**Kick-off: retractable rubber-track crawler undercarriage**

We supply machine builders who make spider lifts and small cranes. They want a bought-in crawler base that passes through narrow gates and then stands wide for driving on site. We plan 120 a year, at a works cost of no more than €9,000 each.

**Size.** The builders' outline is nominally 2,100 mm long, 500 mm high, 790 mm wide closed and 1,190 mm wide open. Keep 120 mm clear of the ground between the tracks. Total mass may be 950 kg at most.

**Upper machine.** It weighs up to 6 t and rests on a flat deck 405 mm above the ground. It also picks up two rows of five 14 mm holes at 64 mm pitch. The rows are 1,123 mm apart, on faces 340 mm above the ground. Its hoses drop through the middle of the deck and need an opening of 220 x 400 mm.

**Supply.** The upper machine gives hydraulic oil at 220 bar and up to 90 L/min for each track, and 160 bar and 4 L/min for each side's width change. There must be no electrical parts on the base.

**Duty.**
- Travel at 4 km/h and climb 30 degrees, fully loaded.
- Turn on concrete at the closed width, fully loaded.
- Survive one track on a 50 mm kerb, at full load and full width.
- When the oil pressure goes, stay put on the slope and keep the width.
- The width is changed only while the machine stands on its outriggers.

**Environment and service.** The base works outdoors from -20 to 60 °C, in mud and rain, and also on finished indoor floors, which it must not mark. Owners must be able to retension and replace a track on site with hand tools.

Layout, materials, processes and suppliers are open.

# The design

**What 6 t asks of each track**

I take 6.85 t in all, or 67 kN. On 30 degrees the slope pulls 33.6 kN, so each sprocket, at 192 mm pitch radius, needs 3.2 kNm just to stand. Rolling resistance of a tenth of the weight on the ground brings climbing to 3.8 kNm.

Turning is worse. With friction of 0.7 over the 1,005 mm between the end rollers, the moment is 0.7 x 67 x 1.005 / 4 = 11.8 kNm. At the closed gauge of 560 mm that is 21 kN a track, or 4.0 kNm, and about 4.2 if rolling on hard concrete takes a fortieth of the weight. Turning therefore sizes the drive.

**Getting 200 mm of slide out of a narrow box**

With 230 mm tracks, a closed width of 790 leaves 330 mm between them. Each side must slide 200 mm. If the left and right beams met in line, each would have half of a 332 mm sleeve: 166 mm, less than the stroke. So the beams pass each other. Each frame has two, 685 mm apart, and the left pair is staggered 125 mm from the right. Every beam can then use the whole sleeve, and 140 mm stays inside when fully open. The box is 352 mm wide and tucks under the top runs of the tracks.

One cylinder between the two frames would need 400 mm of stroke, but the closed frames stand only 380 mm apart. I use one cylinder a side, anchored in the box.

**Beams and sleeves**

At full width the track's middle is 314 mm outside the sleeve. On level ground each beam carries about 15 kN, so the moment is 4.7 kNm. A 90 x 100 x 8 hollow section, skimmed to 88.5 x 99, has a section modulus of about 67,600 mm³ with its rounded corners and sees 70 MPa. With a side on its last roller at a kerb, the left rear beam takes 30 x 985 / 685 = 43 kN and sees 200 MPa; its root weld is still to be calculated. Solid bars would add about 69 kg over four beams and use up most of the mass margin.

The sleeves are four welded plates round a mandrel, with 1 mm of play upright and 1.5 mm lengthwise. Bearing pads would need machined seats. The cost aim decides for greased steel on steel, which is acceptable because the slide moves only on outriggers. Grease enters through the floor into slots that the beam always covers.

**A box that twists**

The front and rear beams of one side are loaded unequally on a kerb, and the box between them twists. Two 10 mm side plates of S690 carry this. Each needs a window for a cylinder's lugs, so a keel under the window deepens it to 175 mm above the ground. Top plate and walls are 10 mm, the floor 6 mm.

At 120 a year, castings for box and frames would need large patterns. S355 plate, cut by laser or plasma and bent where it saves a weld, needs jigs but no patterns. Plates too long to tumble have their edges ground 0.4 mm for the paint.

**Drive and brake**

An open motor with a chain would need its own bearings and a separate brake. I buy a track drive with a 36 cm³ piston motor, a 44:1 planetary reducer and a spring-applied brake. At 205 bar and 85% efficiency it gives 4.4 kNm, and 4.7 at 220 bar. The brake gives 110 Nm x 44 = 4.8 kNm and closes when pressure goes. At 55 rpm the motor takes 36 x 44 x 55 = 87 L/min.

The sprocket has 23 teeth, sand cast in 42CrMo4 and hardened. The motor sticks out inboard of the frame, so a rolled guard with a screwed cover encloses it. The rear mounting flange is only 45 mm deep, which lets the guards pass 29 mm behind it when closed.

The drive bolts to a 20 mm plate beside the sprocket. A stone in the track can pull 66 kN, 80 mm to one side of that plate: 5.3 kNm. Its front corners are cut back 5 mm, to pass the last roller's collar with 2 mm to spare. The plate alone, 220 mm high at the frame, would reach 360 MPa. Two gussets, shaped round the sprocket, tie it across the frame's end; the stress with them has yet to be worked out.

**Keeping the track on**

In reverse the top run is tight and both runs pull on the idler: 2 x 4.7 / 0.192 = 49 kN. The recoil spring is fitted at that preload, so the idler just holds at the full 220 bar; the rated 4.4 kNm asks for 46 kN. It gives way for 25 mm, up to 66 kN, when a stone gets in. The wire is 30 mm, coiled hot, peened and preset.

Behind it a 45 mm grease ram sets the tension with a hand gun. It draws back 60 mm for a new track and has 20 mm more for wear. At 66 kN the grease reaches about 415 bar, which sets the choice of seal. A screw tensioner would be cheaper, but its thread would stand in mud.

**Wheels that live in mud**

Four rollers a side carry 8.4 kN each on average on level ground, and one may carry a whole side, 34 kN, on a kerb. To carry 17 kN each, two ball bearings on a 40 mm shaft would be 80 mm across and leave only 15 mm of shell under a 110 mm tread. Rollers and idler share bronze bushes on 40 mm hardened shafts, in oil, behind floating face seals. Saddles welded to the frame stand on the rollers' end collars and take the weight. The M16 bolts only clamp.

The roller shells are turned from tube. The idler's dished shape is cast.

**Width cylinders and their locks**

Bore 50 and rod 30 give 31 kN out and 20 kN in at 160 bar. A track unit weighs about 370 kg. Fully open, its sleeve forces add up to about 20 kN, so friction of 0.2 asks for 4 kN; the rest is for dirt. The piston meets cap and gland at the two ends, so the stroke sets both widths.

A double pilot-operated check valve is bolted to a pad on each barrel and joined to its ends by brazed steel tubes. No hose lies between lock and cylinder, so a burst hose cannot free the width.

**Hoses**

Two half-inch lines and a quarter-inch drain serve each motor. They run from elbows in the box floor, over a bolted tray, through a grommet in the guard, with slack for the slide.

**Assembly and service**

1. Weld the box round its sleeves, and each frame in a jig that holds the finished motor plate by its bore and face.
2. Build and fill the wheels. Compress the spring in a press and run its nut on. Slide the idler set in from the front.
3. Fit rollers, drive and sprocket, connect the hoses to the motor, and close the cover.
4. Pin the cylinders into the box, slide in the frames and pin the rods.
5. Lever the tracks on and pump them taut. Connect the hoses to the box's elbows, then fit the tray.

**Check against the brief**

- Length: met, about 2,057 mm over the lugs.
- Width: met, 790 closed and 1,190 open.
- Height: met, about 499 mm over the lug corners, which pass over the sprocket 2 mm higher than the lug faces. The sprocket's axis stands 276 mm above the ground for this: 3 mm more would bring the faces to 500 and the corners to 502. The skid under the top run ends just below the horns.
- Ground clearance: met, 138 mm under the motor guards.
- Mass: a sister model is given as 750 kg, but the groups here add up to about 850. Both are under 950; to be weighed.
- Deck, hole rows and opening: met; the deck is at 405 mm, the rows are 1,123 mm apart at 340, with five 14 mm holes at 64 mm pitch, and the opening is 250 x 440.
- Oil supply and no electrics: met for the width, 3.5 L/min of 4, and for electrics; not shown for travel, 87 of 90 before leakage.
- Speed: 23 x 52.5 mm x 55 rpm gives 4.0 km/h; to be tested, since motor leakage takes most of the spare 3 L/min; its maker must state it before release.
- Climbing: torque met by calculation with the load centred, 3.8 kNm against 4.4; the grip depends on the ground. Tipping isn't shown: the whole machine's centre of gravity must stay below about 1,000 mm with the idlers uphill, and 740 with them downhill. The buyer must tell us its height.
- Turning: 4.2 against 4.4 kNm. The margin is thin and depends on the floor; to be tested.
- Kerb: missed until the floor and the beams' root welds are calculated. I estimate 290 MPa at the side plates' windows, and 330 if the machine stands on two diagonal rollers. This is the weakest spot, and the price of passing the lugs through the plates. S355 would leave a factor of 1.08, too little under a loaded lift, where about 1.5 is usual. Both side plates are therefore cut from S690, which gives 690 / 330 = 2.1 in the plates themselves, for dearer steel and a welding procedure of its own. The floor stays S355 and is welded on right up to the windows' rims, so it and its seams there must still be calculated, also for fatigue, where S690 gains nothing at a weld, and the kerb then tested.
- Holding without pressure: the brake meets it, 4.8 against 3.2 kNm. The width locks are to be tested for leakage.
- Temperature and mud: missed for temperature, to be tested for mud. Oil locked in the width cylinders gains roughly 10 bar a degree, so the lock valves need a thermal relief, which isn't in the model yet. The sleeves have no wear pads and depend on regular greasing.
- Floors: met by non-marking rubber.
- Track service: retensioning is met by a grease gun; levering a track on with the idler drawn back 60 mm is to be tested.
- Cost: not costed, so the €9,000 is open until parts and welding hours are priced. Plate weldments, hollow section, pad-free sleeves and shared wheel parts serve it.

To the buyer: the model that follows has no strengthening of the floor and its seams at the side plates' windows. They and the beams' root welds hold up release until they are calculated and the kerb test is passed; so does the lock valves' missing thermal relief until it is added.

design.py (build123d, millimetres) builds the pieces and their assembly, and ends with product, the parts list, where each made piece names the folder of its shop programs. Its other words: bodies: what moves as one, the first standing still; joins: how the copies of a body hold; joints: a tree, each at 0 in the pose drawn; stops: copies that meet at the end of a range; couples: gears, screws, belts and cables; followers: pushed along until they touch; springs: their two ends; cables: drawn only; order: each copy with the way it comes from, and how far; show: about six seconds of the product at work; carries: the load of its use; yearly: how many are made in a year; spec: the ratings, loads, sizes and flows of such a product; drives: what moves each axis; tools: tool points with their payload. Part 1 of 4:

FILE: design.py
"""Retractable rubber-track undercarriage for a spider lift: nominally 2100 x 790-1190 x 500, for 6 t.

x runs across, y lengthwise with the idlers at -y, z up. In a track unit, u is the distance inboard of the track's middle.
Turned pieces lie along their own z; their outlines are lists of (radius, z), their grooves (z, width, diameter).
"""
from math import asin, atan2, cos, degrees, hypot, pi, radians, sin, sqrt, tan

from build123d import *


LEFT, RIGHT = SIDES = (-1, 1)
CLOSED_WIDTH, STROKE, LEAD_IN = 790, 200, 0.8
SLID_OUT = {LEFT: 172, RIGHT: 108}
EDGE_BREAK, FINGER_HOLE = 0.4, 25  # ground on the plates that are too long to tumble, round their outlines and their larger openings

# Track
TRACK_W, TRACK_PITCH, LINKS = 230, 52.5, 84
TREAD, COVER, SEAT, HORN_H = 23, 6, 19, 26  # lug depth; rubber outside and inside the cords; guide horns
HORN_GAP, HORN_SPAN, HORN_LEN, HORN_SHIFT = 28, 76, 40, 6
EDGE_IN, EDGE_OUT, FLAT_HALF = 11, 1, 60  # the carcass thins toward its edges
WINDOW_W, WINDOW_L, WINDOW_SINK, POCKET_DEPTH = 28, 29, 4, 18
LUG_TOP = [(5, 31), (50, 31), (125, -1), (125, -27), (73, -27), (62, -20), (52, -31), (5, -31)]
LUG_IN, LUG_OUT, LUG_DRAFT, LUG_ROOT = 22, 101, 16, 4
RIB_PITCH, RIBS, RIB_W, RIB_DEPTH = 9, 8, 4, 0.7
FIRST_LUG_Y = -740
TRACK_X = {s: s * ((CLOSED_WIDTH - TRACK_W) / 2 + SLID_OUT[s]) for s in SIDES}

# Running gear
TEETH, PITCH_R, IDLER_PITCH_R = 23, 192, 166
SPROCKET_Y, SPROCKET_Z = 865, 276  # low enough for the lugs' corners to pass under 500
IDLER_Y, IDLER_Z = -772, 272
SEAT_R, IDLER_R = PITCH_R - SEAT, IDLER_PITCH_R - SEAT
ROLLER_D, ROLLERS, ROLLER_PITCH, FIRST_ROLLER_Y = 110, 4, 335, -385
ROLLER_Z = TREAD + COVER + SEAT + HORN_H + ROLLER_D / 2
ROLLER_YS = [FIRST_ROLLER_Y + k * ROLLER_PITCH for k in range(ROLLERS)]

# Centre box
BOX_Y, BOX_L, BOX_W, BOX_TOP = 40, 1040, 352, 405
BOX_T, FLOOR_T, HEAVY_T = 10, 6, 12
HATCH_W, HATCH_L, HATCH_R = 250, 440, 10
NOTCH_L, NOTCH_DEPTH = 330, 13
END_RECESS = 8
FLANGE_TOP, FLANGE_OUT, FLANGE_HOLE, FLANGE_HOLES, FLANGE_PITCH, FLANGE_EDGE = 340, 72, 14, 5, 64, 17
REAR_FLANGE_OUT = 45  # short, for the motor guards to pass behind it
SLEEVE_BORE_W, SLEEVE_BORE_H, SLEEVE_WALL, STRIP_T, STRIP_LEDGE = 90, 100, 6, 10, 1  # its open corners are welded through, round a ground mandrel with copper edges
SLEEVE_L, SLEEVE_H = BOX_W - 2 * BOX_T, SLEEVE_BORE_H + 2 * STRIP_T
GALLERY_W, GALLERY_FROM, GALLERY_TO, NIPPLE_X = 12, 35, 155, 148  # grease slots in the strips, fed through the floor
WALL_RELIEF = 3  # round each beam: the sleeve alone guides it, and its root weld has room
SLEEVE_OFFSETS = (280, 405)
BOX_FLOOR = BOX_TOP - BOX_T - SLEEVE_H
BEAM_Z = BOX_FLOOR + SLEEVE_H / 2
SIDE_FROM, SIDE_TO, SIDE_HIGH = -270, 195, 400
SIDE_LOW, SIDE_KEEL, KEEL_HALF, KEEL_RAMP = 260, 175, 130, 65  # deeper under the window, to carry the twist between front and rear beams
LUG_WINDOW, LUG_WINDOW_R = [(36, 258), (68, 281), (68, 343), (36, 367)], 32  # half of it: arched for the valve pad to pass
FLOOR_DRAIN_D, FLOOR_DRAIN_X, FLOOR_DRAIN_Y = 12, 100, 480
UNION_Y, UNION_DROP, UNION_L, UNION_XS, DRAIN_UNION_X = -100, 26, 70, (68, 24), 108  # elbows in the floor under the hatch
UNION_THREAD, DRAIN_THREAD = 22, 14
TRAY_T, TRAY_R, TRAY_ANGLE, TRAY_DROP, TRAY_W, TONGUE_W = 3, 6, 45, 45, 260, 70  # the guard under the hoses
TRAY_FROM, TRAY_TO, TRAY_FOOT_L, TRAY_WIDE_TO, HOSE_BEND_Y = -195, 540, 32, 370, 250
TRAY_SCREWS = [(x, TRAY_FROM + 16) for x in (-105, -35, 35, 105)] + [(x, TRAY_TO - 16) for x in (-18, 18)]

# Track frame
FRAME_HALF, FRAME_T, FRAME_TOP, FRAME_LOW, FRAME_BEND_R = 90, 8, 380, 102, 18
FRAME_IN = FRAME_HALF - FRAME_T
FRAME_FRONT, FRAME_REAR, NOSE_LOW, CHIN_Y = -847, 640, 222, -600
NOSE_TOP, ROOF_FRONT, TAIL_L = 338, -800, 22  # the nose's corner is cut back from the track's path
IDLER_SLOT_HALF, TREAD_SLOT_HALF, ROOF_SLOT_ENDS, FLOOR_SLOT_ENDS = 41, 19, (-612, -572), (-588, -556)  # stepped like the idler's rim
NOSE_FLOOR_Z, NOSE_FLOOR_FRONT = 185, -760
ROLLER_BOLT_HOLE, GREASE_HOLE_D = 17.5, 50
ROLLER_SEAT_W, ROLLER_SEAT_H = 38, 62
BEAM_W, BEAM_H, BEAM_WALL, BEAM_R, BEAM_L = 90, 100, 8, 12, 356
FLANK_SKIM, BEAM_SKIM = 0.75, 0.5  # off each flank, and off top and underside, for play in two greased sleeves
CAP_PLAY, CAP_RECESS = 1, 5  # the cap stands inside the beam's end
BEAM_YS = {s: (BOX_Y + s * SLEEVE_OFFSETS[1], BOX_Y - s * SLEEVE_OFFSETS[0]) for s in SIDES}
DOUBLER_W, DOUBLER_LOW, DOUBLER_HIGH, TIE_W = 140, 190, 395, 130
WELD_SLOT_L, WELD_SLOT_W, WELD_SLOT_PITCH, WELD_SLOT_Z = 64, 16, 72, 320  # in the doubler, behind the beam's webs
RIB_T, DIAPHRAGM_LOW, KEY_HOLE_D, LUG_RIB_Y = 6, 203, 80, 102
WEB_YS = {s: sorted(y + e * (BEAM_W - BEAM_WALL) / 2 - RIB_T / 2 for y in BEAM_YS[s] for e in (-1, 1)) for s in SIDES}
DIAPHRAGM_YS = {s: (LUG_RIB_Y, *WEB_YS[s][2:], FRAME_REAR - RIB_T) for s in SIDES}  # behind the rod's lugs, the rear beam's webs and the motor plate
ARCH_R, ARCH_FOOT, NOSE_ARCH_Y = 79, 32, -445  # over and under the spring, behind the yoke's travel and the front beam's webs
ARCHES = {s: [(y, 1) for y in (NOSE_ARCH_Y, *WEB_YS[s][:2])] + [(y, -1) for y in (NOSE_ARCH_Y, WEB_YS[s][s < 0], WEB_YS[RIGHT][1])] for s in SIDES}
BULKHEAD_T, BULKHEAD_LOW = 25, 222
RAIL, RAIL_L, RAIL_PLAY, NOSE_PLATE_W, NOSE_PLATE_H = 14, 375, 0.5, 28, 120
RAIL_HOLE = dict(at=(0, 0, 0), along=(0, 0, 1), d=6.8, depth=16, tap=8, tap_depth=12)
SKID_W, SKID_T, SKID_TOP_L, SKID_FOOT_L, SKID_RISE, SKID_ANGLE, SKID_R = 80, 6, 140, 60, 20, 30, 14
SKID_RAMP = 2 * (SKID_R + SKID_T / 2) * sin(radians(SKID_ANGLE)) + (SKID_RISE - 2 * (SKID_R + SKID_T / 2) * (1 - cos(radians(SKID_ANGLE)))) / tan(radians(SKID_ANGLE))
SKID_HOLE, SKID_SCREWS = 9, [(x, BOX_Y + e * 160) for e in (-1, 1) for x in (-22, 22)]

# Motor guard
GUARD_R, GUARD_T, GUARD_SLOPE, GUARD_U, GUARD_COVER_T, MOTOR_PLATE_T = 138, 6, 6, 206, 4, 20
GUARD_L = SPROCKET_Y - FRAME_REAR
GUARD_FRONT_HALF = (GUARD_R - GUARD_L * sin(radians(GUARD_SLOPE))) / cos(radians(GUARD_SLOPE))
GUARD_LEG = (GUARD_L - GUARD_R * sin(radians(GUARD_SLOPE))) / cos(radians(GUARD_SLOPE))
TAIL_TOP = SPROCKET_Z - GUARD_FRONT_HALF
FIXTURE_HOLE_D, FIXTURE_HOLES = 6.6, [(-145, 0), (-200, -35), (-200, 35)]  # in the motor plate
PORT_HOLE_D, PORT_HOLE_U, PORT_HOLE_Z = 54, 160, 316
HOSE_SLOT_L, HOSE_SLOT_W, HOSE_SLOT_U, HOSE_SLOT_Z, HOSE_SPACING = 76, 32, 152, 210, 22
GROMMET_WALL, GROMMET_LIP = 3, 4
GUARD_DRAIN_D, GUARD_DRAIN_AT = 12, 25  # ahead of the band's curve
GUSSET_T, GUSSET_L, GUSSET_DEPTH, GUSSET_TOE, GUSSET_KNEE_U = 15, 105, 36, 14, 22
GUSSET_ZS = (DIAPHRAGM_LOW, FRAME_TOP - FRAME_T - GUSSET_T)
TAB_W, TAB_L, TAB_SCREW, TAB_HIGH, TAB_ANGLE = 30, 28, 15, 84, 40  # the rear tabs stand between the drive's bolts
TAB_HOLE = dict(at=(TAB_SCREW, 0, FRAME_T), along=(0, 0, -1), d=6.8, depth=FRAME_T + 6, tap=8, tap_depth=FRAME_T + 3)
TAB_ROOT_R = sqrt((GUARD_R - GUARD_T) ** 2 - (TAB_W / 2) ** 2)
TAB_ROOTS = [(-GUARD_L, e * TAB_HIGH, 0) for e in (1, -1)] + [(TAB_ROOT_R * cos(radians(a)), TAB_ROOT_R * sin(radians(a)), a + 180) for a in (TAB_ANGLE, -TAB_ANGLE)]
COVER_SCREWS = [(x + TAB_SCREW * cos(radians(a)), y + TAB_SCREW * sin(radians(a))) for x, y, a in TAB_ROOTS]

# Travel drive: the mounting faces of a 5 to 6 t final drive
DRIVE_SPIGOT, DRIVE_PCD, DRIVE_FLANGE_D, DRIVE_FLANGE_T, DRIVE_BOLTS, DRIVE_THREAD = 180, 220, 244, 20, 9, 14
HUB_SPIGOT, HUB_PCD, HUB_FLANGE_D, HUB_FLANGE_T, HUB_FACE = 215, 250, 276, 18, 10
SPOT_FACE_D, SPOT_FACE, BOLT_HOLE = 250, 2, 15.5
DRIVE_FACE = FRAME_HALF - MOTOR_PLATE_T + SPOT_FACE
MODULE, RING_TEETH, FAST_SUN_TEETH, SLOW_SUN_TEETH, FAST_PLANETS, SLOW_PLANETS = 2.25, 80, 10, 20, 3, 4
RING_R, FAST_SUN_R, SLOW_SUN_R = (MODULE * n / 2 for n in (RING_TEETH, FAST_SUN_TEETH, SLOW_SUN_TEETH))
FAST_PLANET_R, SLOW_PLANET_R = (RING_R - FAST_SUN_R) / 2, (RING_R - SLOW_SUN_R) / 2
FAST_STAGE, SLOW_STAGE = RING_TEETH / FAST_SUN_TEETH, RING_TEETH / SLOW_SUN_TEETH
DRIVE_RATIO = (1 + FAST_STAGE) * (1 + SLOW_STAGE) - 1
FAST_STAGE_U, FAST_STAGE_W, SLOW_STAGE_U, SLOW_STAGE_W, PLANET_PIN_D = -94, 20, -62, 40, 40
MOTOR_END, VALVE_END, PORT_FACE, PORT_U, PORT_OFFSET, DRAIN_U, DRAIN_OFFSET = 120, 196, 55, 176, 24, 141, 30
DRIVE_TILT = 180 / DRIVE_BOLTS  # the ports look forward and down, at the hose slot
HOSE_END_L = 48

# Sprocket
SPROCKET_W, SPROCKET_TIP_R, SPROCKET_DRAFT, SPROCKET_WEB_T, SPROCKET_FACE_D = 24, 189, 1.5, 18, 284
SPROCKET_BACK, SPROCKET_FACE_R = HUB_FACE - SPROCKET_WEB_T, SPROCKET_FACE_D / 2
SPROCKET_INSIDE = [(SPROCKET_FACE_R + SPROCKET_BACK + SPROCKET_W / 2, -SPROCKET_W / 2), (SPROCKET_FACE_R, SPROCKET_BACK),
                   (HUB_SPIGOT / 2, SPROCKET_BACK), (HUB_SPIGOT / 2, HUB_FACE - 1), (HUB_SPIGOT / 2 + 1, HUB_FACE),
                   (SPROCKET_FACE_R, HUB_FACE), (SPROCKET_FACE_R + SPROCKET_W / 2 - HUB_FACE, SPROCKET_W / 2)]
GAP_ROOT_W, GAP_FLANK, GAP_FILLET = 21, 26, 5

# Yoke, spring and grease adjuster
ADJUST, WEAR_TAKE_UP, RECOIL = 60, 20, 25
TENSIONER_RISE = 6  # above the idler's axis, for the spring to clear the first roller
TENSIONER_Z = IDLER_Z + TENSIONER_RISE
ARM_T, ARM_H, ARM_NOSE, ARM_REACH, ARM_U = 16, 80, IDLER_Y - FRAME_FRONT - WEAR_TAKE_UP, 215, 65
RAIL_ZS = [TENSIONER_Z + e * (ARM_H / 2 + RAIL_PLAY + RAIL / 2) for e in (1, -1)]
ARM_MID, FORK_LEAD_IN = ARM_U + ARM_T / 2, 2
YOKE_T, YOKE_W, YOKE_H, YOKE_DISC_D, STEM_HOLE = 20, 160, 78, 146, 31
# Hot coiled, peened and preset: 49 kN fitted, which holds the idler in reverse up to the relief pressure (46 kN at the rated torque); 66 kN at the stop
SPRING_WIRE, SPRING_D, SPRING_COILS, SPRING_FITTED, SPRING_FREE = 30, 150, 7, 340, 412
SPRING_Y = IDLER_Y + ARM_REACH + YOKE_T
GUIDE_R, GUIDE_L, GUIDE_BORE = SPRING_D / 2 - SPRING_WIRE - 1, 22, 74  # the spigots that centre the spring's two ends
SPIGOT_NOSE = [(GUIDE_R, GUIDE_L - 5), (GUIDE_R - 2, GUIDE_L)]
GUIDE_OUTSIDE, GUIDE_INSIDE = [(GUIDE_R, 0), *SPIGOT_NOSE], [(GUIDE_BORE / 2, 0), (GUIDE_BORE / 2, GUIDE_L)]
SPRING_SEAT_BORE, SPRING_SEAT_L, SPRING_SEAT_PRESS = 64, HEAVY_T + GUIDE_L, 0.08
SPRING_SEAT_OUTSIDE = [(YOKE_DISC_D / 2 - 1, 0), (YOKE_DISC_D / 2, 1), (YOKE_DISC_D / 2, HEAVY_T), (GUIDE_R, HEAVY_T), *[(r, HEAVY_T + z) for r, z in SPIGOT_NOSE]]
SPRING_SEAT_INSIDE = [(SPRING_SEAT_BORE / 2 + 1, 0), (SPRING_SEAT_BORE / 2, 1), (SPRING_SEAT_BORE / 2, SPRING_SEAT_L)]
STEM_D, STEM_THREAD, STEM_WASHER_T, STOP_D = 30, 24, 4, 42
GREASE_BORE, GREASE_BORE_L, GREASE_BODY_D, GREASE_BODY_L, GREASE_COLLAR_D, GREASE_COLLAR_L = 45, 143, 60, 155, 78, 32
GREASE_Y = SPRING_Y + SPRING_FITTED + HEAVY_T + GREASE_COLLAR_L
GREASE_STOP = GREASE_Y - SPRING_Y - RECOIL
STEM_SHOULDER = GREASE_Y - SPRING_Y + YOKE_T
GREASE_L, STEM_RELIEF = STEM_SHOULDER + 38, (STEM_SHOULDER + STEM_WASHER_T - 1, 5, 20)  # a land before the relief centres the washer
GREASE_SEAT_R, GREASE_SEAT_END = (SPRING_SEAT_BORE + SPRING_SEAT_PRESS) / 2, GREASE_COLLAR_L + SPRING_SEAT_L
GREASE_OUTSIDE = [(GREASE_COLLAR_D / 2 - 1, 0), (GREASE_COLLAR_D / 2, 1), (GREASE_COLLAR_D / 2, GREASE_COLLAR_L), (GREASE_SEAT_R, GREASE_COLLAR_L),
                  (GREASE_SEAT_R, GREASE_SEAT_END), (GREASE_BODY_D / 2, GREASE_SEAT_END + 6), (GREASE_BODY_D / 2, GREASE_BODY_L), (STOP_D / 2, GREASE_BODY_L + 12),
                  (STOP_D / 2, GREASE_STOP), (STEM_D / 2, GREASE_STOP), (STEM_D / 2, STEM_SHOULDER - 0.5), (STEM_D / 2 - 0.5, STEM_SHOULDER),
                  (STEM_THREAD / 2, STEM_SHOULDER), (STEM_THREAD / 2, GREASE_L - 2), (STEM_THREAD / 2 - 2, GREASE_L)]
RAM_WIPER_GROOVE, RAM_SEAL_GROOVE, RAM_MOUTH_D = (3.5, 4, 53), (14, 8, 55), 50.6  # the grease reaches 420 bar at the end of the recoil
GREASE_INSIDE = [(RAM_MOUTH_D / 2 + 0.5, 0), (RAM_MOUTH_D / 2, 0.5), (RAM_MOUTH_D / 2, 5), (GREASE_BORE / 2, 5), (GREASE_BORE / 2, GREASE_BORE_L - 1),
                 (GREASE_BORE / 2 - 0.5, GREASE_BORE_L - 1), (GREASE_BORE / 2 - 0.5, GREASE_BORE_L), (0, GREASE_BORE_L)]
# The ram's z runs from the middle of its ball, which finds its own line in the bulkhead's countersink
RAM_HEAD_D, RAM_HEAD_L, RAM_L, RAM_D, RAM_PORT, RAM_FLAT, BALL_R, BALL_L = 58, 44, 184, 44.88, 24, 26, 20, 18
RAM_Y = GREASE_Y + ADJUST + RAM_HEAD_L
SOCKET = dict(at=(0, TENSIONER_Z, BULKHEAD_T), along=(0, 0, -1), d=14, depth=BULKHEAD_T + 1, countersink=32)
BULKHEAD_Y = RAM_Y + BALL_R * sqrt(2) - SOCKET["countersink"] / 2
BALL_TIP = (sqrt(BALL_R ** 2 - BALL_L ** 2), -BALL_L)
RAM_OUTSIDE = [(BALL_R, 0), (RAM_HEAD_D / 2 - 1, 0), (RAM_HEAD_D / 2, 1), (RAM_HEAD_D / 2, RAM_HEAD_L - 0.5), (RAM_HEAD_D / 2 - 0.5, RAM_HEAD_L), (RAM_D / 2, RAM_HEAD_L),
               (RAM_D / 2, RAM_L - 5), (RAM_D / 2 - 2, RAM_L)]
RAM_FEED = dict(at=(0, 0, RAM_L), along=(0, 0, -1), d=18, depth=RAM_L - RAM_PORT + 1)
RAM_SCREW_HOLE = dict(at=(0, 0, -BALL_L), along=(0, 0, 1), d=10.2, depth=28, tap=12, tap_depth=24)
RAM_PORT_HOLE = dict(at=(RAM_FLAT, 0, RAM_PORT), along=(-1, 0, 0), d=12.5, depth=22, tap=14, pitch=1.5, tap_depth=13)

# Wheels: each turns in gear oil on two flanged bushes, between thrust rings and floating face seals
BUSH_BORE, BUSH_D, BUSH_L, BUSH_FLANGE_D, BUSH_FLANGE_T, BUSH_PRESS = 40, 46, 25, 58, 3, 0.06
THRUST_D, THRUST_L, END_FLOAT = 48, 22, 0.25
SEAL_BORE, SEAL_D, SEAL_HOUSING_D, SEAL_DEPTH, SEAL_PRESS = 50, 65, 68, 10, 0.08
SEAL_L = (THRUST_L + END_FLOAT) / 2
COLLAR_D, COLLAR_L, COLLAR_BORE, SHIM_T, SHIM_BORE, SHIM_D = 76, 20, 32, 0.5, 17, 50
COLLAR_LAND = COLLAR_L - SEAL_DEPTH  # a collar's z runs from the shaft's shoulder
COLLAR_OUTSIDE = [(COLLAR_D / 2 - 0.5, -SEAL_DEPTH), (COLLAR_D / 2, 0.5 - SEAL_DEPTH), (COLLAR_D / 2, COLLAR_LAND - 1), (COLLAR_D / 2 - 1, COLLAR_LAND)]
COLLAR_INSIDE = [(SEAL_HOUSING_D / 2 + 0.6, -SEAL_DEPTH), (SEAL_HOUSING_D / 2, 1 - SEAL_DEPTH), (SEAL_HOUSING_D / 2, 0), (COLLAR_BORE / 2 + 0.5, 0), (COLLAR_BORE / 2, 0.5),
                 (COLLAR_BORE / 2, COLLAR_LAND)]
JOURNAL_D, PRESS_D, TIP_D, SHAFT_HALF = 39.93, 32.06, 31.85, 81  # in the bushes, the collars and the yoke's slots
ROLLER_SHOULDER, IDLER_SHOULDER = (u - SHIM_T - COLLAR_LAND for u in (FRAME_IN, ARM_U))
ROLLER_HALF, IDLER_HALF = (u - THRUST_L - END_FLOAT + SEAL_DEPTH for u in (ROLLER_SHOULDER, IDLER_SHOULDER))
ROLLER_OIL_ROOM, IDLER_OIL_ROOM = (-22, 44, 78), (-6, 12, 60)
ROLLER_OUTSIDE = [(68, 0), (68, 8), (66.5, 9.5), (ROLLER_D / 2, 13), (ROLLER_D / 2, 42), (39, 47), (39, ROLLER_HALF - 1), (38, ROLLER_HALF)]
ROLLER_SHAFT_HOLE, IDLER_SHAFT_HOLE = dict(d=14, depth=34, tap=16, tap_depth=27), dict(d=14, depth=20)
PLUG_THREAD, PLUG_L, PLUG_SINK = 10, 8, 4
OIL_CROSS_HOLE = dict(at=(BUSH_BORE / 2, 0, 0), along=(-1, 0, 0), d=4, depth=BUSH_BORE / 2)
IDLER_SHOULDER_R, IDLER_RIM_HALF, IDLER_RIM_IN_R, IDLER_WEB_HALF, IDLER_HUB_R, IDLER_DRAFT, IDLER_FILLET = IDLER_R - HORN_H, 36, 108, 6, 41, 4, 8
IDLER_RIM = [(IDLER_R, 0), (IDLER_R, 8), (IDLER_R - 2, 10), (IDLER_SHOULDER_R, 13), (IDLER_SHOULDER_R, IDLER_RIM_HALF - 1.5), (IDLER_SHOULDER_R - 1.5, IDLER_RIM_HALF)]

# Gauge cylinder 50/30 x 200; z runs from the anchor pin toward the rod eye
CYLINDER_OFFSET, CYLINDER_Z, ANCHOR_X, ROD_PIN_OUT = 65, 312, 160, 33
CYLINDER_Y = {s: BOX_Y + s * CYLINDER_OFFSET for s in SIDES}
BORE, BARREL_D, ROD_D, PIN_BORE = 50, 60, 29.9, 25
EYE_R, EYE_W, EYE_SOCKET_D, EYE_SOCKET_L, LUG_GAP = 25, 30, 16, 5, 32
LUG_R, LUG_BASE, ANCHOR_R, SLOT_PLAY = 26, 124, 23, 0.6
CAP_T, CAP_SPIGOT_L, PISTON_L, GLAND_IN, GLAND_FLANGE_T = 6, 4, 25, 22, 6
BARREL_FROM = EYE_R + CAP_T
BARREL_L = CAP_SPIGOT_L + PISTON_L + STROKE + GLAND_IN
PISTON_FROM = BARREL_FROM + CAP_SPIGOT_L
CLOSED_PINS = ANCHOR_X + (CLOSED_WIDTH - TRACK_W) / 2 - FRAME_HALF - ROD_PIN_OUT
GLAND_THREAD, GLAND_THREAD_L, ROD_THREAD, FINE_PITCH = 54, 10, 20, 1.5
BARREL_RELIEF = (BARREL_L - GLAND_THREAD_L - 2.65, 2.65, GLAND_THREAD + 0.4)
HONING_RELIEF = (0, CAP_SPIGOT_L + 6, BORE + 0.6)  # seats the cap, and lets the stones run out in front of it
SEAM_ROOT_R, CAP_SPIGOT_R = BARREL_D / 2 - 4, HONING_RELIEF[2] / 2 - 0.08  # the cap's V seam, backed by its spigot
BARREL_INSIDE = [(BORE / 2, 0), (BORE / 2, BARREL_RELIEF[0] - 1.7), (BORE / 2 + 0.7, BARREL_RELIEF[0]), (GLAND_THREAD / 2, BARREL_RELIEF[0]),
                 (GLAND_THREAD / 2, BARREL_L - 0.4), (GLAND_THREAD / 2 + 0.4, BARREL_L)]
BARREL_OUTSIDE = [(SEAM_ROOT_R, 0), (BARREL_D / 2, 2), (BARREL_D / 2, BARREL_L - 0.5), (BARREL_D / 2 - 0.5, BARREL_L)]
BARREL_PORTS = (CAP_SPIGOT_L + 4, BARREL_L - GLAND_IN - 4)
EYE_SPIGOT_R, EYE_SPIGOT_L = EYE_SOCKET_D / 2 - 0.1, EYE_SOCKET_L - 0.5
CAP_OUTSIDE = [(EYE_SPIGOT_R - 0.5, -EYE_SPIGOT_L), (EYE_SPIGOT_R, 0.5 - EYE_SPIGOT_L), (EYE_SPIGOT_R, 0), (BARREL_D / 2 - 1.5, 0), (BARREL_D / 2 - 0.5, 1),
               (BARREL_D / 2 - 0.5, CAP_T - 2.5), (SEAM_ROOT_R, CAP_T), (CAP_SPIGOT_R, CAP_T),
               (CAP_SPIGOT_R, CAP_T + CAP_SPIGOT_L - 0.5), (CAP_SPIGOT_R - 0.5, CAP_T + CAP_SPIGOT_L)]
PISTON_R = BORE / 2 - 0.2
PISTON_OUTSIDE = [(20, 0), (20, 5), (PISTON_R - 0.5, 5), (PISTON_R, 5.5), (PISTON_R, PISTON_L - 3.3), (PISTON_R - 0.3, PISTON_L - 3), (20, PISTON_L - 3), (20, PISTON_L)]
PISTON_INSIDE = [(ROD_THREAD / 2, 0), (ROD_THREAD / 2, PISTON_L - 5), (11, PISTON_L - 5), (11, PISTON_L - 0.5), (11.5, PISTON_L)]
PISTON_SEAL_GROOVE, PISTON_GUIDE_GROOVE = (8.3, 4.2, 39), (14.5, 5.6, 47)
PISTON_HOLES = [dict(at=(x, 0, 0), along=(0, 0, 1), d=4, depth=4) for x in (-15, 15)]
ROD_SHOULDER = PISTON_L - 2
ROD_END = ROD_SHOULDER + CLOSED_PINS - EYE_R - PISTON_FROM - PISTON_L
ROD_OUTSIDE = [(ROD_THREAD / 2 - 1.2, 0), (ROD_THREAD / 2, 1.2), (ROD_THREAD / 2, ROD_SHOULDER), (ROD_D / 2 - 1, ROD_SHOULDER), (ROD_D / 2, ROD_SHOULDER + 2.5),
               (ROD_D / 2, ROD_END - 2.5), (ROD_D / 2 - 2.5, ROD_END), (EYE_SPIGOT_R, ROD_END),
               (EYE_SPIGOT_R, ROD_END + EYE_SPIGOT_L - 0.5), (EYE_SPIGOT_R - 0.5, ROD_END + EYE_SPIGOT_L)]
ROD_NECK = (ROD_SHOULDER - 4, 4, 18)
GLAND_L, GLAND_BORE = GLAND_IN + GLAND_FLANGE_T, 30
GLAND_OUTSIDE = [(BORE / 2 - 0.55, 0), (BORE / 2 - 0.05, 0.5), (BORE / 2 - 0.05, 9), (GLAND_THREAD / 2, 11), (GLAND_THREAD / 2, GLAND_IN), (BARREL_D / 2 - 0.5, GLAND_IN),
                 (BARREL_D / 2 - 0.5, GLAND_L - 1), (BARREL_D / 2 - 1.5, GLAND_L)]
WIPER_MOUTH_D = 35.6  # the wiper's lip stands out through it
GLAND_INSIDE = [(GLAND_BORE / 2 + 0.5, 0), (GLAND_BORE / 2, 0.5), (GLAND_BORE / 2, GLAND_L - 4), (WIPER_MOUTH_D / 2, GLAND_L - 4), (WIPER_MOUTH_D / 2, GLAND_L - 0.3),
                (WIPER_MOUTH_D / 2 + 0.3, GLAND_L)]
GLAND_RING_ROOM, BACK_UP_T, SCARF_ANGLE, SCARF_GAP = 3.3, 1.4, 30, 0.2  # the back-up ring stands on the O-ring's air side, and shuts the gap to the bore at 220 bar
GLAND_RING_GROOVE, GLAND_RELIEF = (2, GLAND_RING_ROOM + BACK_UP_T, 46), (GLAND_IN - 2.65, 2.65, GLAND_THREAD - 2.2)
ROD_SEAL_GROOVE, WIPER_GROOVE = (13, 6.3, 38), (22, 4, 38)
GLAND_HOLES = [dict(at=(0, y, GLAND_L), along=(0, 0, -1), d=5, depth=3) for y in (-24, 24)]
PIN_D, PIN_L, PIN_HEAD_D, PIN_HEAD_T = 24.88, 62, 29.5, 5
PIN_OUTSIDE = [(PIN_D / 2 - 1, -PIN_L), (PIN_D / 2, 1.5 - PIN_L), (PIN_D / 2, 0), (PIN_HEAD_D / 2, 0), (PIN_HEAD_D / 2, PIN_HEAD_T - 1), (PIN_HEAD_D / 2 - 1, PIN_HEAD_T)]
PIN_GROOVE = (-LUG_GAP - 2 * HEAVY_T - 1.8, 1.3, 23.9)  # DIN 471, 25 x 1.2
PIN_MID = -HEAVY_T - LUG_GAP / 2
PIN_GREASE_HOLE = dict(at=(0, 0, PIN_HEAD_T), along=(0, 0, -1), d=5, depth=PIN_HEAD_T - PIN_MID + 2, tap=6, tap_depth=9)
PIN_CROSS_HOLE = dict(at=(PIN_D / 2, 0, PIN_MID), along=(-1, 0, 0), d=3, depth=PIN_D / 2)

# Lock valve on its pad; x runs along the barrel, z up from its axis
VALVE_AT, VALVE_L, VALVE_W, VALVE_H = 113, 90, 60, 28
PAD_LOW, PAD_TOP, SADDLE_W = 18, 52, 48
TUBE_D, TUBE_WALL, TUBE_R, TUBE_Z, TUBE_SOCKET_D, TUBE_SOCKET_L, TUBE_END_Z = 8, 1.5, 12, 45, 8.1, 8, 26.8
TUBE_REACHES = [abs(BARREL_FROM + z - VALVE_AT) for z in BARREL_PORTS]
VALVE_SCREWS = [(x, y) for x in (-31, 0, 31) for y in (-19, 19)]
VALVE_SCREW_HOLE, VALVE_HEAD_HOLE, VALVE_HEAD_DEPTH = 6.6, 11, 6
OIL_WAY_D, WORK_PORT_X, FEED_PORT_X, G14, G14_PITCH = 5, 27, 15, 13.157, 1.337  # ports ISO 228 G1/4
CAVITY_THREAD, CAVITY_D, CAVITY_L, PILOT_BORE, RING_SEAT_D, RING_SEAT_DEPTH = 18, 13, 26.5, 12, 11, 1.15
CARTRIDGE_L, CARTRIDGE_GROOVE, THROAT_D, THROAT_L, CHAMBER_D, CHAMBER_END = 25.5, (-24.8, 2, 10.6), 6, 3, 8.1, -4
POPPET_AT, POPPET_TIP, POPPET_BACK, POPPET_LIFT = THROAT_L - CARTRIDGE_L, 1.5, 10.5, 3  # a poppet's z runs from its seat
POPPET_ROOM = CHAMBER_END - POPPET_AT
PILOT_LAND, PILOT_GAP, PILOT_R, PILOT_PIN_R = 8, 1, PILOT_BORE / 2 - 0.02, 1.5  # 4 to 1; at rest both pins stand clear of the poppets
PILOT_HALF, PILOT_STROKE = VALVE_L / 2 + POPPET_AT - POPPET_TIP - PILOT_GAP, PILOT_GAP + POPPET_LIFT
PILOT_SIDE = [(PILOT_R, PILOT_LAND - 0.5), (PILOT_R - 0.5, PILOT_LAND), (PILOT_PIN_R, PILOT_LAND), (PILOT_PIN_R, PILOT_HALF)]
PAD_SCREW_HOLE, PAD_OIL_DEPTH, VALVE_OIL_DEPTH = dict(d=5, depth=18.5, tap=6, tap_depth=15), PAD_TOP - TUBE_Z + 2.5, VALVE_H / 2 - 3
PAD_HOLES = [dict(at=(x, y, PAD_TOP), along=(0, 0, -1), **PAD_SCREW_HOLE) for x, y in VALVE_SCREWS]
PAD_HOLES += [dict(at=(e * WORK_PORT_X, 0, PAD_TOP), along=(0, 0, -1), d=OIL_WAY_D, depth=PAD_OIL_DEPTH) for e in (-1, 1)]
PAD_END_HOLES = [dict(at=(e * VALVE_L / 2, 0, TUBE_Z), along=(-e, 0, 0), d=d, depth=depth) for e in (-1, 1)
                 for d, depth in ((TUBE_SOCKET_D, TUBE_SOCKET_L), (OIL_WAY_D, VALVE_L / 2 - WORK_PORT_X))]
CAVITY_MOUTH, FEED_PORT = dict(d=16.5, depth=21, tap=CAVITY_THREAD, pitch=FINE_PITCH, tap_depth=10.5), dict(d=11.8, depth=15, tap=G14, pitch=G14_PITCH, tap_depth=12.5)
VALVE_HOLES = [dict(at=(e * VALVE_L / 2, 0, VALVE_H / 2), along=(-e, 0, 0), **h) for e in (-1, 1) for h in (CAVITY_MOUTH, dict(d=CAVITY_D, depth=CAVITY_L))]
VALVE_HOLES += [dict(at=(e * FEED_PORT_X, VALVE_W / 2, VALVE_H / 2), along=(0, -1, 0), **h) for e in (-1, 1) for h in (FEED_PORT, dict(d=OIL_WAY_D, depth=VALVE_W / 2))]
VALVE_HOLES += [dict(at=(e * WORK_PORT_X, 0, 0), along=(0, 0, 1), d=OIL_WAY_D, depth=VALVE_OIL_DEPTH) for e in (-1, 1)]

ARM_HOLES = [dict(at=(0, e * ARM_H / 2, ARM_T / 2), along=(0, -e, 0), d=8, depth=ARM_H / 2) for e in (-1, 1)]
IDLER_PIN_HOLES = [dict(at=(TIP_D / 2, 0, e * ARM_MID), along=(-1, 0, 0), d=8.5, depth=TIP_D + 1) for e in (-1, 1)]
NIPPLE_PLACES = [(s * NIPPLE_X, y) for s in SIDES for y in BEAM_YS[s]]
FLOOR_HOLES = [dict(at=(x, y - BOX_Y, 0), along=(0, 0, 1), d=d, depth=FLOOR_T + 6, tap=tap, tap_depth=FLOOR_T + 3)
               for places, d, tap in ((NIPPLE_PLACES, 5, 6), (TRAY_SCREWS, 6.8, 8)) for x, y in places]
SKID_HOLES = [dict(at=(x, y, FRAME_TOP), along=(0, 0, -1), d=6.8, depth=FRAME_T + 6, tap=8, tap_depth=FRAME_T + 3) for x, y in SKID_SCREWS]
SPROCKET_HOLES = [dict(at=(HUB_PCD / 2 * cos(a), HUB_PCD / 2 * sin(a), HUB_FACE), along=(0, 0, -1), d=BOLT_HOLE, depth=SPROCKET_WEB_T + 1)
                  for a in (2 * pi * k / DRIVE_BOLTS for k in range(DRIVE_BOLTS))]
BASE = (Align.CENTER, Align.CENTER, Align.MIN)
CUT = Mode.SUBTRACT


# ---------------------------------------------------------------- shared sketches and features

def outline(points, plane=Plane.XY):
    with BuildSketch(plane) as sketch:
        with BuildLine():
            Polyline(*points, close=True)
        make_face()
    return sketch.sketch


def half_section(outside, inside=None):
    """Between an outer and an inner outline, both with z rising; solid to the axis without the inner one."""
    inside = inside or [(0, outside[0][1]), (0, outside[-1][1])]
    return outline([*outside, *inside[::-1]], Plane.XZ)


def both_ways(half):
    return [(r, -z) for r, z in half[::-1] if z] + [(r, z) for r, z in half if z]


def groove_section(groove, open_to):
    z, width, d = groove
    return outline([(d / 2, z), (open_to / 2, z), (open_to / 2, z + width), (d / 2, z + width)], Plane.XZ)


def drilled(at, along, d, depth, tap=None, tap_depth=0, pitch=None):
    """What a 118 degree drill, and a tap after it, take out."""
    side = [(tap / 2, -1), (tap / 2, tap_depth), (d / 2, tap_depth)] if tap else [(d / 2, -1)]
    with BuildPart() as hole:
        revolve(outline([(0, -1), *side, (d / 2, depth), (0, depth + d / 2 / tan(radians(59)))], Plane.XZ), Axis.Z)
    return Plane(at, z_dir=along) * hole.part


def hexagon(across_flats, z):
    with BuildSketch(Plane.XY.offset(z)) as sketch:
        RegularPolygon(across_flats / 2, 6, major_radius=False)
    return sketch.sketch


def is_bolt_hole(edge):
    return edge.is_closed and edge.radius < FINGER_HOLE / 2


def cut_edges(plate, thickness):
    """Where the two sides of a flat or bent plate meet its cut faces, less the bolt holes."""
    sides = plate.faces().filter_by(lambda face: 2 * face.area / face.outer_wire().length > thickness)
    rims = [edge for side in sides for edge in side.edges()]
    return [edge for edge in rims if rims.count(edge) == 1 and not is_bolt_hole(edge)]


def make_ring(bore, outside, width):
    with BuildPart() as ring:
        revolve(groove_section((0, width, bore), outside), Axis.Z)
    return ring.part


# ---------------------------------------------------------------- track

def track_runs():
    """The cord line as (kind, length, y, z, heading, radius): straights from a point, arcs about a wheel's centre."""
    roller_r = ROLLER_D / 2 + HORN_H + SEAT
    wheels = [(SPROCKET_Y, SPROCKET_Z, PITCH_R), (IDLER_Y, IDLER_Z, IDLER_PITCH_R), (ROLLER_YS[0], ROLLER_Z, roller_r), (ROLLER_YS[-1], ROLLER_Z, roller_r)]
    pairs = list(zip(wheels, wheels[1:] + wheels[:1]))
    headings = [atan2(b[1] - a[1], b[0] - a[0]) - asin((b[2] - a[2]) / hypot(b[0] - a[0], b[1] - a[1])) for a, b in pairs]
    runs = []
    for (a, b), heading, after in zip(pairs, headings, headings[1:] + headings[:1]):
        length = sqrt((b[0] - a[0]) ** 2 + (b[1] - a[1]) ** 2 - (b[2] - a[2]) ** 2)
        runs.append(("straight", length, a[0] + a[2] * sin(heading), a[1] - a[2] * cos(heading), heading, 0))
        runs.append(("arc", b[2] * ((after - heading) % (2 * pi)), b[0], b[1], heading, b[2]))
    return runs


RUNS = track_runs()
LOOP = sum(run[1] for run in RUNS)


def on_track(along):
    """The frame of a link on the cord line: x across, y along the track, z toward the tread."""
    along %= LOOP
    for kind, length, y, z, heading, radius in RUNS:
        if along <= length:
            break
        along -= length
    if kind == "arc":
        heading += along / radius
        y, z = y + radius * sin(heading), z - radius * cos(heading)
    else:
        y, z = y + along * cos(heading), z + along * sin(heading)
    return Plane((0, y, z), x_dir=(-1, 0, 0), z_dir=(0, sin(heading), -cos(heading)))


def link(number):
    return on_track(RUNS[0][2] - FIRST_LUG_Y + number * LOOP / LINKS)


def make_tread_lug():
    top = COVER + TREAD
    with BuildPart() as lug:
        with BuildSketch(Plane.XY.offset(-LUG_ROOT)):
            add(outline(LUG_TOP))
            offset(amount=(top + LUG_ROOT) * tan(radians(LUG_DRAFT)), kind=Kind.INTERSECTION)
        with BuildSketch(Plane.XY.offset(top)):
            add(outline(LUG_TOP))
        loft(ruled=True)
        flanks = [(WINDOW_W / 2 + 1, -LUG_ROOT), (TRACK_W / 2, -LUG_ROOT), (TRACK_W / 2, COVER), (LUG_OUT, top), (LUG_IN, top), (WINDOW_W / 2 + 1, COVER - 2)]
        extrude(outline(flanks, Plane.XZ), TRACK_PITCH, both=True, mode=Mode.INTERSECT)
        for k in range(1, RIBS + 1):
            x = (LUG_IN + LUG_OUT) / 2 + (k - (RIBS + 1) / 2) * RIB_PITCH
            extrude(outline([(x, top - RIB_DEPTH), (x + RIB_W, top + RIB_DEPTH), (x - RIB_W, top + RIB_DEPTH)], Plane.XZ), TRACK_PITCH, both=True, mode=CUT)
    return lug.part


def make_guide_horns():
    with BuildPart() as horns:
        for e in (-1, 1):
            with BuildSketch(Plane.XY.offset(2 - SEAT)) as foot:
                with Locations((e * (HORN_GAP + HORN_SPAN) / 4, e * HORN_SHIFT)):
                    Rectangle((HORN_SPAN - HORN_GAP) / 2, HORN_LEN)
            extrude(foot.sketch, -HORN_H - 2, taper=4)
    return horns.part


def make_track_window():
    """Between two core bars: the sprocket's pocket, the recess over it and the flex grooves beside it."""
    with BuildPart() as window:
        floor = POCKET_DEPTH - SEAT
        extrude(outline([(-18, -SEAT - 4), (18, -SEAT - 4), (10, floor), (-10, floor)], Plane.YZ), WINDOW_W / 2 - 0.5, both=True)
        with Locations((0, 0, COVER - WINDOW_SINK)):
            Box(WINDOW_W, WINDOW_L, 2 * WINDOW_SINK, align=BASE)
        fall = (SEAT - EDGE_IN) / (TRACK_W / 2 - FLAT_HALF)
        for e in (-1, 1):
            start = Plane((e * (FLAT_HALF - 14), 0, -SEAT - 14 * fall), x_dir=(0, e, 0), z_dir=(e, 0, fall))
            extrude(outline([(0, 3.5), (-5, -1.5), (5, -1.5)], start), TRACK_W / 2, dir=start.z_dir)
    return window.part


def on_floor(lug):
    """A lug that tilts onto the floor is pressed flat."""
    return lug.split(Plane.XY) if lug.bounding_box().min.Z < -0.01 else lug


def make_rubber_track():
    half = [(FLAT_HALF, -SEAT), (TRACK_W / 2, -EDGE_IN), (TRACK_W / 2, EDGE_OUT), (LUG_OUT - 8, COVER)]
    section = half + [(-x, z) for x, z in half[::-1]]
    lug, horns, window = make_tread_lug(), make_guide_horns(), make_track_window()
    lugs = (mirror(lug, Plane.YZ), lug)
    with BuildPart() as track:
        along = 0
        for kind, length, y, z, heading, radius in RUNS:
            start = on_track(along)
            face = outline(section, Plane(start.origin, x_dir=start.x_dir, z_dir=-start.y_dir))
            if kind == "arc":
                revolve(face, Axis((0, y, z), (1, 0, 0)), degrees(length / radius))
            else:
                extrude(face, length, dir=start.y_dir)
            along += length
        add([link(k + 0.5) * window for k in range(LINKS)], mode=CUT)
        add([on_floor(link(k) * lugs[k % 2]) for k in range(LINKS)] + [link(k) * horns for k in range(LINKS)])
    return track.part


# ---------------------------------------------------------------- centre box

def make_top_plate():
    with BuildPart() as plate:
        with BuildSketch():
            Rectangle(BOX_W, BOX_L)
            RectangleRounded(HATCH_W, HATCH_L, HATCH_R, mode=CUT)
            with GridLocations(BOX_W, 0, 2, 1):
                RectangleRounded(2 * NOTCH_DEPTH, NOTCH_L, BOX_T, mode=CUT)
        extrude(amount=BOX_T)
        chamfer(cut_edges(plate, BOX_T), EDGE_BREAK)
    return plate.part


def make_bottom_plate():
    with BuildPart() as plate:
        with BuildSketch():
            Rectangle(BOX_W, BOX_L)
            with Locations(*[(e * x, UNION_Y - BOX_Y) for e in SIDES for x in UNION_XS]):
                Circle((UNION_THREAD + 1) / 2, mode=CUT)
            with Locations(*[(e * DRAIN_UNION_X, UNION_Y - BOX_Y) for e in SIDES]):
                Circle((DRAIN_THREAD + 1) / 2, mode=CUT)
            with GridLocations(2 * FLOOR_DRAIN_X, 2 * FLOOR_DRAIN_Y, 2, 2):
                Circle(FLOOR_DRAIN_D / 2, mode=CUT)
        extrude(amount=FLOOR_T)
        chamfer(cut_edges(plate, FLOOR_T), EDGE_BREAK)
        add([drilled(**hole) for hole in FLOOR_HOLES], mode=CUT)
    return plate.part


def make_box_wall():
    with BuildPart() as wall:
        with BuildSketch():
            with Locations(((NOTCH_L + BOX_L) / 4, 0)):
                Rectangle((BOX_L - NOTCH_L) / 2, SLEEVE_H)
            with Locations(*[(x, 0) for x in SLEEVE_OFFSETS]):
                RectangleRounded(SLEEVE_BORE_W + 2 * WALL_RELIEF, SLEEVE_BORE_H + 2 * WALL_RELIEF, BEAM_R, mode=CUT)
        extrude(amount=BOX_T)
    return wall.part


def make_end_wall():
    with BuildPart() as wall:
        Box(SLEEVE_L, SLEEVE_H, BOX_T, align=BASE)
    return wall.part


def make_mounting_flange(out=FLANGE_OUT):
    with BuildPart() as flange:
        with BuildSketch() as sketch:
            Rectangle(BOX_W, out, align=(Align.CENTER, Align.MIN))
            fillet(sketch.vertices().group_by(Axis.Y)[-1], 5)
            Rectangle(SLEEVE_L - 1, END_RECESS, align=(Align.CENTER, Align.MAX))
            with Locations((0, out - FLANGE_EDGE)):
                with GridLocations(FLANGE_PITCH, 0, FLANGE_HOLES, 1):
                    Circle(FLANGE_HOLE / 2, mode=CUT)
        extrude(amount=HEAVY_T)
        chamfer(flange.edges().filter_by(Axis.Z, reverse=True), EDGE_BREAK)
    return flange.part


def make_rear_flange():
    return make_mounting_flange(REAR_FLANGE_OUT)


def make_sleeve_strip():
    """Floor or roof of a sleeve; the beam covers the grease slot at every gauge."""
    with BuildPart() as strip:
        with BuildSketch():
            Rectangle(SLEEVE_L, SLEEVE_BORE_W + 2 * STRIP_LEDGE)
            with GridLocations(GALLERY_FROM + GALLERY_TO, 0, 2, 1):
                SlotOverall(GALLERY_TO - GALLERY_FROM, GALLERY_W, mode=CUT)
        extrude(amount=STRIP_T)
    return strip.part


def make_sleeve_wall():
    with BuildPart() as wall:
        Box(SLEEVE_L, SLEEVE_BORE_H, SLEEVE_WALL, align=BASE)
    return wall.part


def make_side_plate():
    """Bridges the box's side: one cylinder's lugs pass through it, the other is anchored on it."""
    keel = [(-KEEL_HALF - KEEL_RAMP, SIDE_LOW), (-KEEL_HALF, SIDE_KEEL), (KEEL_HALF, SIDE_KEEL), (KEEL_HALF + KEEL_RAMP, SIDE_LOW)]
    with BuildSketch() as window:
        add(outline([(x - CYLINDER_OFFSET, z) for x, z in LUG_WINDOW + [(-x, z) for x, z in LUG_WINDOW[::-1]]]))
        fillet(window.vertices(), LUG_WINDOW_R)
    with BuildPart() as plate:
        with BuildSketch():
            with Locations(((SIDE_FROM + SIDE_TO) / 2, (SIDE_LOW + SIDE_HIGH) / 2)):
                RectangleRounded(SIDE_TO - SIDE_FROM, SIDE_HIGH - SIDE_LOW, 3)
            add(outline([(x - CYLINDER_OFFSET, z) for x, z in keel]))
            add(window.sketch, mode=CUT)
            with Locations((CYLINDER_OFFSET, CYLINDER_Z)):
                Rectangle(LUG_GAP + 2 * HEAVY_T + SLOT_PLAY, 2 * ANCHOR_R + SLOT_PLAY, mode=CUT)  # for the anchor lugs' tongues
        extrude(amount=BOX_T)
        chamfer(cut_edges(plate, BOX_T), EDGE_BREAK)
    return plate.part

def make_anchor_lug():
    """As high as the box inside, so that the floor and the top plate take the cylinder's push."""
    with BuildPart() as lug:
        with BuildSketch() as sketch:
            with Locations((-ANCHOR_R, BOX_FLOOR - CYLINDER_Z)):
                Rectangle(ANCHOR_R + BOX_W / 2 - ANCHOR_X, SLEEVE_H, align=(Align.MIN, Align.MIN))
            chamfer(sketch.vertices().group_by(Axis.Y)[-1].sort_by(Axis.X)[-1], NOTCH_DEPTH)
            Rectangle(BOX_W / 2 + BOX_T - ANCHOR_X, 2 * ANCHOR_R, align=(Align.MIN, Align.CENTER))
            Circle(PIN_BORE / 2, mode=CUT)
        extrude(amount=HEAVY_T)
    return lug.part


def tray_plan(front, wide_to, rear):
    with BuildSketch() as plan:
        half = [(front, TRAY_W / 2), (wide_to, TRAY_W / 2), (wide_to, TONGUE_W / 2), (rear, TONGUE_W / 2)]
        add(outline([(y, -x) for y, x in half] + half[::-1]))
        fillet(plan.vertices(), 10)
    return plan.sketch


def make_hose_tray():
    """Hangs under the floor, with x rearward; the hoses lie on it and swing out over its sides."""
    ramp = TRAY_DROP / tan(radians(TRAY_ANGLE))
    front, rear, high, low = TRAY_FROM + TRAY_FOOT_L, TRAY_TO - TRAY_FOOT_L, -TRAY_T / 2, -TRAY_T / 2 - TRAY_DROP
    with BuildPart() as tray:
        with BuildSketch(Plane.XZ):
            with BuildLine():
                FilletPolyline((TRAY_FROM, high), (front, high), (front + ramp, low), (rear - ramp, low), (rear, high), (TRAY_TO, high), radius=TRAY_R + TRAY_T / 2)
            trace(line_width=TRAY_T)
        extrude(amount=TRAY_W / 2, both=True)
        extrude(tray_plan(TRAY_FROM, TRAY_WIDE_TO, TRAY_TO), TRAY_DROP + TRAY_T, dir=(0, 0, -1), mode=Mode.INTERSECT)
        chamfer(cut_edges(tray, TRAY_T), EDGE_BREAK)
        with Locations(*[(y, x, 0) for x, y in TRAY_SCREWS]):
            Hole(SKID_HOLE / 2, TRAY_T)
    return tray.part


# ---------------------------------------------------------------- track frames

def wall_sketch(top, plane=Plane.XY, grease_hole=False):
    tail = (FRAME_REAR + TAIL_L, TAIL_TOP - TAIL_L * tan(radians(GUARD_SLOPE)))
    with BuildSketch(plane) as sketch:
        add(outline([(ROOF_FRONT, top), (FRAME_FRONT, NOSE_TOP), (FRAME_FRONT, NOSE_LOW), (CHIN_Y, FRAME_LOW), (tail[0], FRAME_LOW), tail,
                     (FRAME_REAR, TAIL_TOP), (FRAME_REAR, top)]))
        fillet(sketch.vertices().filter_by(lambda v: abs(v.Y - FRAME_LOW) < 1), 20)
        with Locations(*[(y, ROLLER_Z) for y in ROLLER_YS]):
            Circle(ROLLER_BOLT_HOLE / 2, mode=CUT)
        if grease_hole:
            with Locations((RAM_Y - RAM_PORT, TENSIONER_Z)):
                Circle(GREASE_HOLE_D / 2, mode=CUT)
    return sketch.sketch


def slotted_sketch(inner_edge, front, rear, slot_ends, plane=Plane.XY):
    """Roof or floor of a frame, open at the front for the idler."""
    with BuildSketch(plane) as sketch:
        add(outline([(inner_edge, front), (FRAME_IN, front), (FRAME_IN, rear), (inner_edge, rear)]))
        with Locations((0, front)):
            for half, end in zip((IDLER_SLOT_HALF, TREAD_SLOT_HALF), slot_ends):
                RectangleRounded(2 * half, 2 * (end - front), 15, mode=CUT)
    return sketch.sketch


def roof_sketch(inner_edge, plane=Plane.XY):
    return slotted_sketch(inner_edge, ROOF_FRONT, FRAME_REAR, ROOF_SLOT_ENDS, plane)


def make_right_channel():
    """The frame's inner wall and roof, bent from one plate."""
    x, z = FRAME_BEND_R - FRAME_IN, FRAME_TOP - FRAME_T - FRAME_BEND_R
    with BuildPart() as channel:
        extrude(wall_sketch(z, Plane.YZ.offset(-FRAME_HALF)), FRAME_T, dir=(1, 0, 0))
        extrude(roof_sketch(x, Plane.XY.offset(FRAME_TOP)), FRAME_T, dir=(0, 0, -1))
        corner = [(-FRAME_HALF, ROOF_FRONT), (-FRAME_IN, ROOF_FRONT), (-FRAME_IN, FRAME_REAR), (-FRAME_HALF, FRAME_REAR)]
        revolve(outline(corner, Plane.XY.offset(z)), Axis((x, 0, z), (0, 1, 0)), 90)
        chamfer(cut_edges(channel, FRAME_T), EDGE_BREAK)
        add([drilled(**hole) for hole in SKID_HOLES], mode=CUT)
    return channel.part


def make_left_channel():
    return mirror(make_right_channel(), Plane.YZ)


def make_outer_wall():
    with BuildPart() as wall:
        extrude(wall_sketch(FRAME_TOP - 2, grease_hole=True), FRAME_T, dir=(0, 0, 1))
        chamfer(cut_edges(wall, FRAME_T), EDGE_BREAK)
    return wall.part


def make_nose_floor():
    """Ties the walls under the yoke, so that the nose is a closed box against a side push on the idler."""
    with BuildPart() as floor:
        extrude(slotted_sketch(-FRAME_IN, NOSE_FLOOR_FRONT, NOSE_ARCH_Y, FLOOR_SLOT_ENDS), BOX_T, dir=(0, 0, 1))
    return floor.part


def make_cross_plate(thickness, low, hole_d):
    with BuildPart() as plate:
        with BuildSketch() as sketch:
            with Locations((0, low)):
                Rectangle(2 * FRAME_IN, FRAME_TOP - FRAME_T - low, align=(Align.CENTER, Align.MIN))
            chamfer(sketch.vertices().group_by(Axis.Y)[-1], FRAME_BEND_R)
            with Locations((0, TENSIONER_Z)):
                Circle(hole_d / 2, mode=CUT)
        extrude(amount=thickness)
    return plate.part


def make_diaphragm():
    return make_cross_plate(RIB_T, DIAPHRAGM_LOW, KEY_HOLE_D)


def make_spring_arch():
    return make_cross_plate(RIB_T, TENSIONER_Z + ARCH_FOOT, 2 * ARCH_R)


def make_bulkhead():
    with BuildPart() as plate:
        add(make_cross_plate(BULKHEAD_T, BULKHEAD_LOW, SOCKET["d"]))
        with Locations(SOCKET["at"]):
            CounterSinkHole(SOCKET["d"] / 2, SOCKET["countersink"] / 2, counter_sink_angle=90)
    return plate.part


def make_roller_seat():
    """Stands on a roller's collar, and takes the machine's weight off its bolt."""
    with BuildPart() as seat:
        with BuildSketch():
            Rectangle(ROLLER_SEAT_W, ROLLER_SEAT_H, align=(Align.CENTER, Align.MIN))
            Circle(COLLAR_D / 2, mode=CUT)
        extrude(amount=HEAVY_T)
    return seat.part


def make_rail():
    with BuildPart() as rail:
        Box(RAIL, RAIL, RAIL_L, align=BASE)
        add(drilled(**RAIL_HOLE), mode=CUT)
    return rail.part


def make_nose_plate():
    """Keeps the yoke in when the track is off."""
    with BuildPart() as plate:
        with BuildSketch():
            with Locations((FRAME_HALF - NOSE_PLATE_W / 2, TENSIONER_Z)):
                RectangleRounded(NOSE_PLATE_W, NOSE_PLATE_H, 5)
            with Locations(*[(FRAME_IN - RAIL / 2, z) for z in RAIL_ZS]):
                Circle(5, mode=CUT)
        extrude(amount=GUARD_T)
    return plate.part


def make_doubler():
    with BuildPart() as plate:
        with BuildSketch():
            RectangleRounded(DOUBLER_W, DOUBLER_HIGH - DOUBLER_LOW, 10)
            with Locations((0, WELD_SLOT_Z - (DOUBLER_LOW + DOUBLER_HIGH) / 2)):
                with GridLocations(WELD_SLOT_PITCH, 0, 2, 1):
                    SlotOverall(WELD_SLOT_L, WELD_SLOT_W, rotation=90, mode=CUT)
        extrude(amount=FRAME_T)
    return plate.part


def make_tie_plate():
    with BuildPart() as plate:
        with BuildSketch() as sketch:
            Rectangle(FRAME_HALF, TIE_W, align=(Align.MIN, Align.CENTER))
            fillet(sketch.vertices().group_by(Axis.X)[0], 20)
        extrude(amount=FRAME_T)
    return plate.part


def make_beam():
    with BuildPart() as beam:
        with BuildSketch():
            RectangleRounded(BEAM_W, BEAM_H, BEAM_R)
            RectangleRounded(BEAM_W - 2 * BEAM_WALL, BEAM_H - 2 * BEAM_WALL, BEAM_R - BEAM_WALL, mode=CUT)
        extrude(amount=BEAM_L)
        Box(BEAM_W - 2 * FLANK_SKIM, BEAM_H - 2 * BEAM_SKIM, BEAM_L, align=BASE, mode=Mode.INTERSECT)
    return beam.part


def make_beam_cap():
    with BuildPart() as cap:
        with BuildSketch():
            RectangleRounded(BEAM_W - 2 * BEAM_WALL - CAP_PLAY, BEAM_H - 2 * BEAM_WALL - CAP_PLAY, BEAM_R - BEAM_WALL + CAP_PLAY)
            with Locations((0, -28)):
                Circle(4, mode=CUT)  # vent
        extrude(amount=FLOOR_T)
    return cap.part


def make_cylinder_lug():
    with BuildPart() as lug:
        with BuildSketch():
            with BuildLine():
                toe = (4 - ROD_PIN_OUT, LUG_BASE / 2)
                turn = atan2(toe[1], toe[0]) - (pi / 2 - asin(LUG_R / hypot(*toe)))
                x, y = LUG_R * cos(turn), LUG_R * sin(turn)
                Polyline((x, y), toe, (-ROD_PIN_OUT, toe[1]), (-ROD_PIN_OUT, -toe[1]), (toe[0], -toe[1]), (x, -y))
                ThreePointArc((x, -y), (LUG_R, 0), (x, y))
            make_face()
            Circle(PIN_BORE / 2, mode=CUT)
        extrude(amount=HEAVY_T, dir=(0, 0, 1))
    return lug.part


def make_skid():
    """A hat of strip on the roof, on which the horns of the top run slide."""
    mean = SKID_R + SKID_T / 2
    knee = mean * tan(radians(SKID_ANGLE / 2))
    top, low = SKID_TOP_L / 2 + knee, SKID_TOP_L / 2 + SKID_RAMP - knee
    half = [(top, SKID_T / 2 + SKID_RISE), (low, SKID_T / 2), (low + knee + SKID_FOOT_L, SKID_T / 2)]
    with BuildPart() as skid:
        with BuildSketch(Plane.XZ):
            with BuildLine():
                FilletPolyline(*[(-x, z) for x, z in half[::-1]], *half, radius=mean)
            trace(line_width=SKID_T)
        extrude(amount=SKID_W / 2, both=True)
        with Locations(*[(y - BOX_Y, x, 0) for x, y in SKID_SCREWS]):
            Cylinder(SKID_HOLE / 2, SKID_T, align=BASE, mode=CUT)
    return skid.part
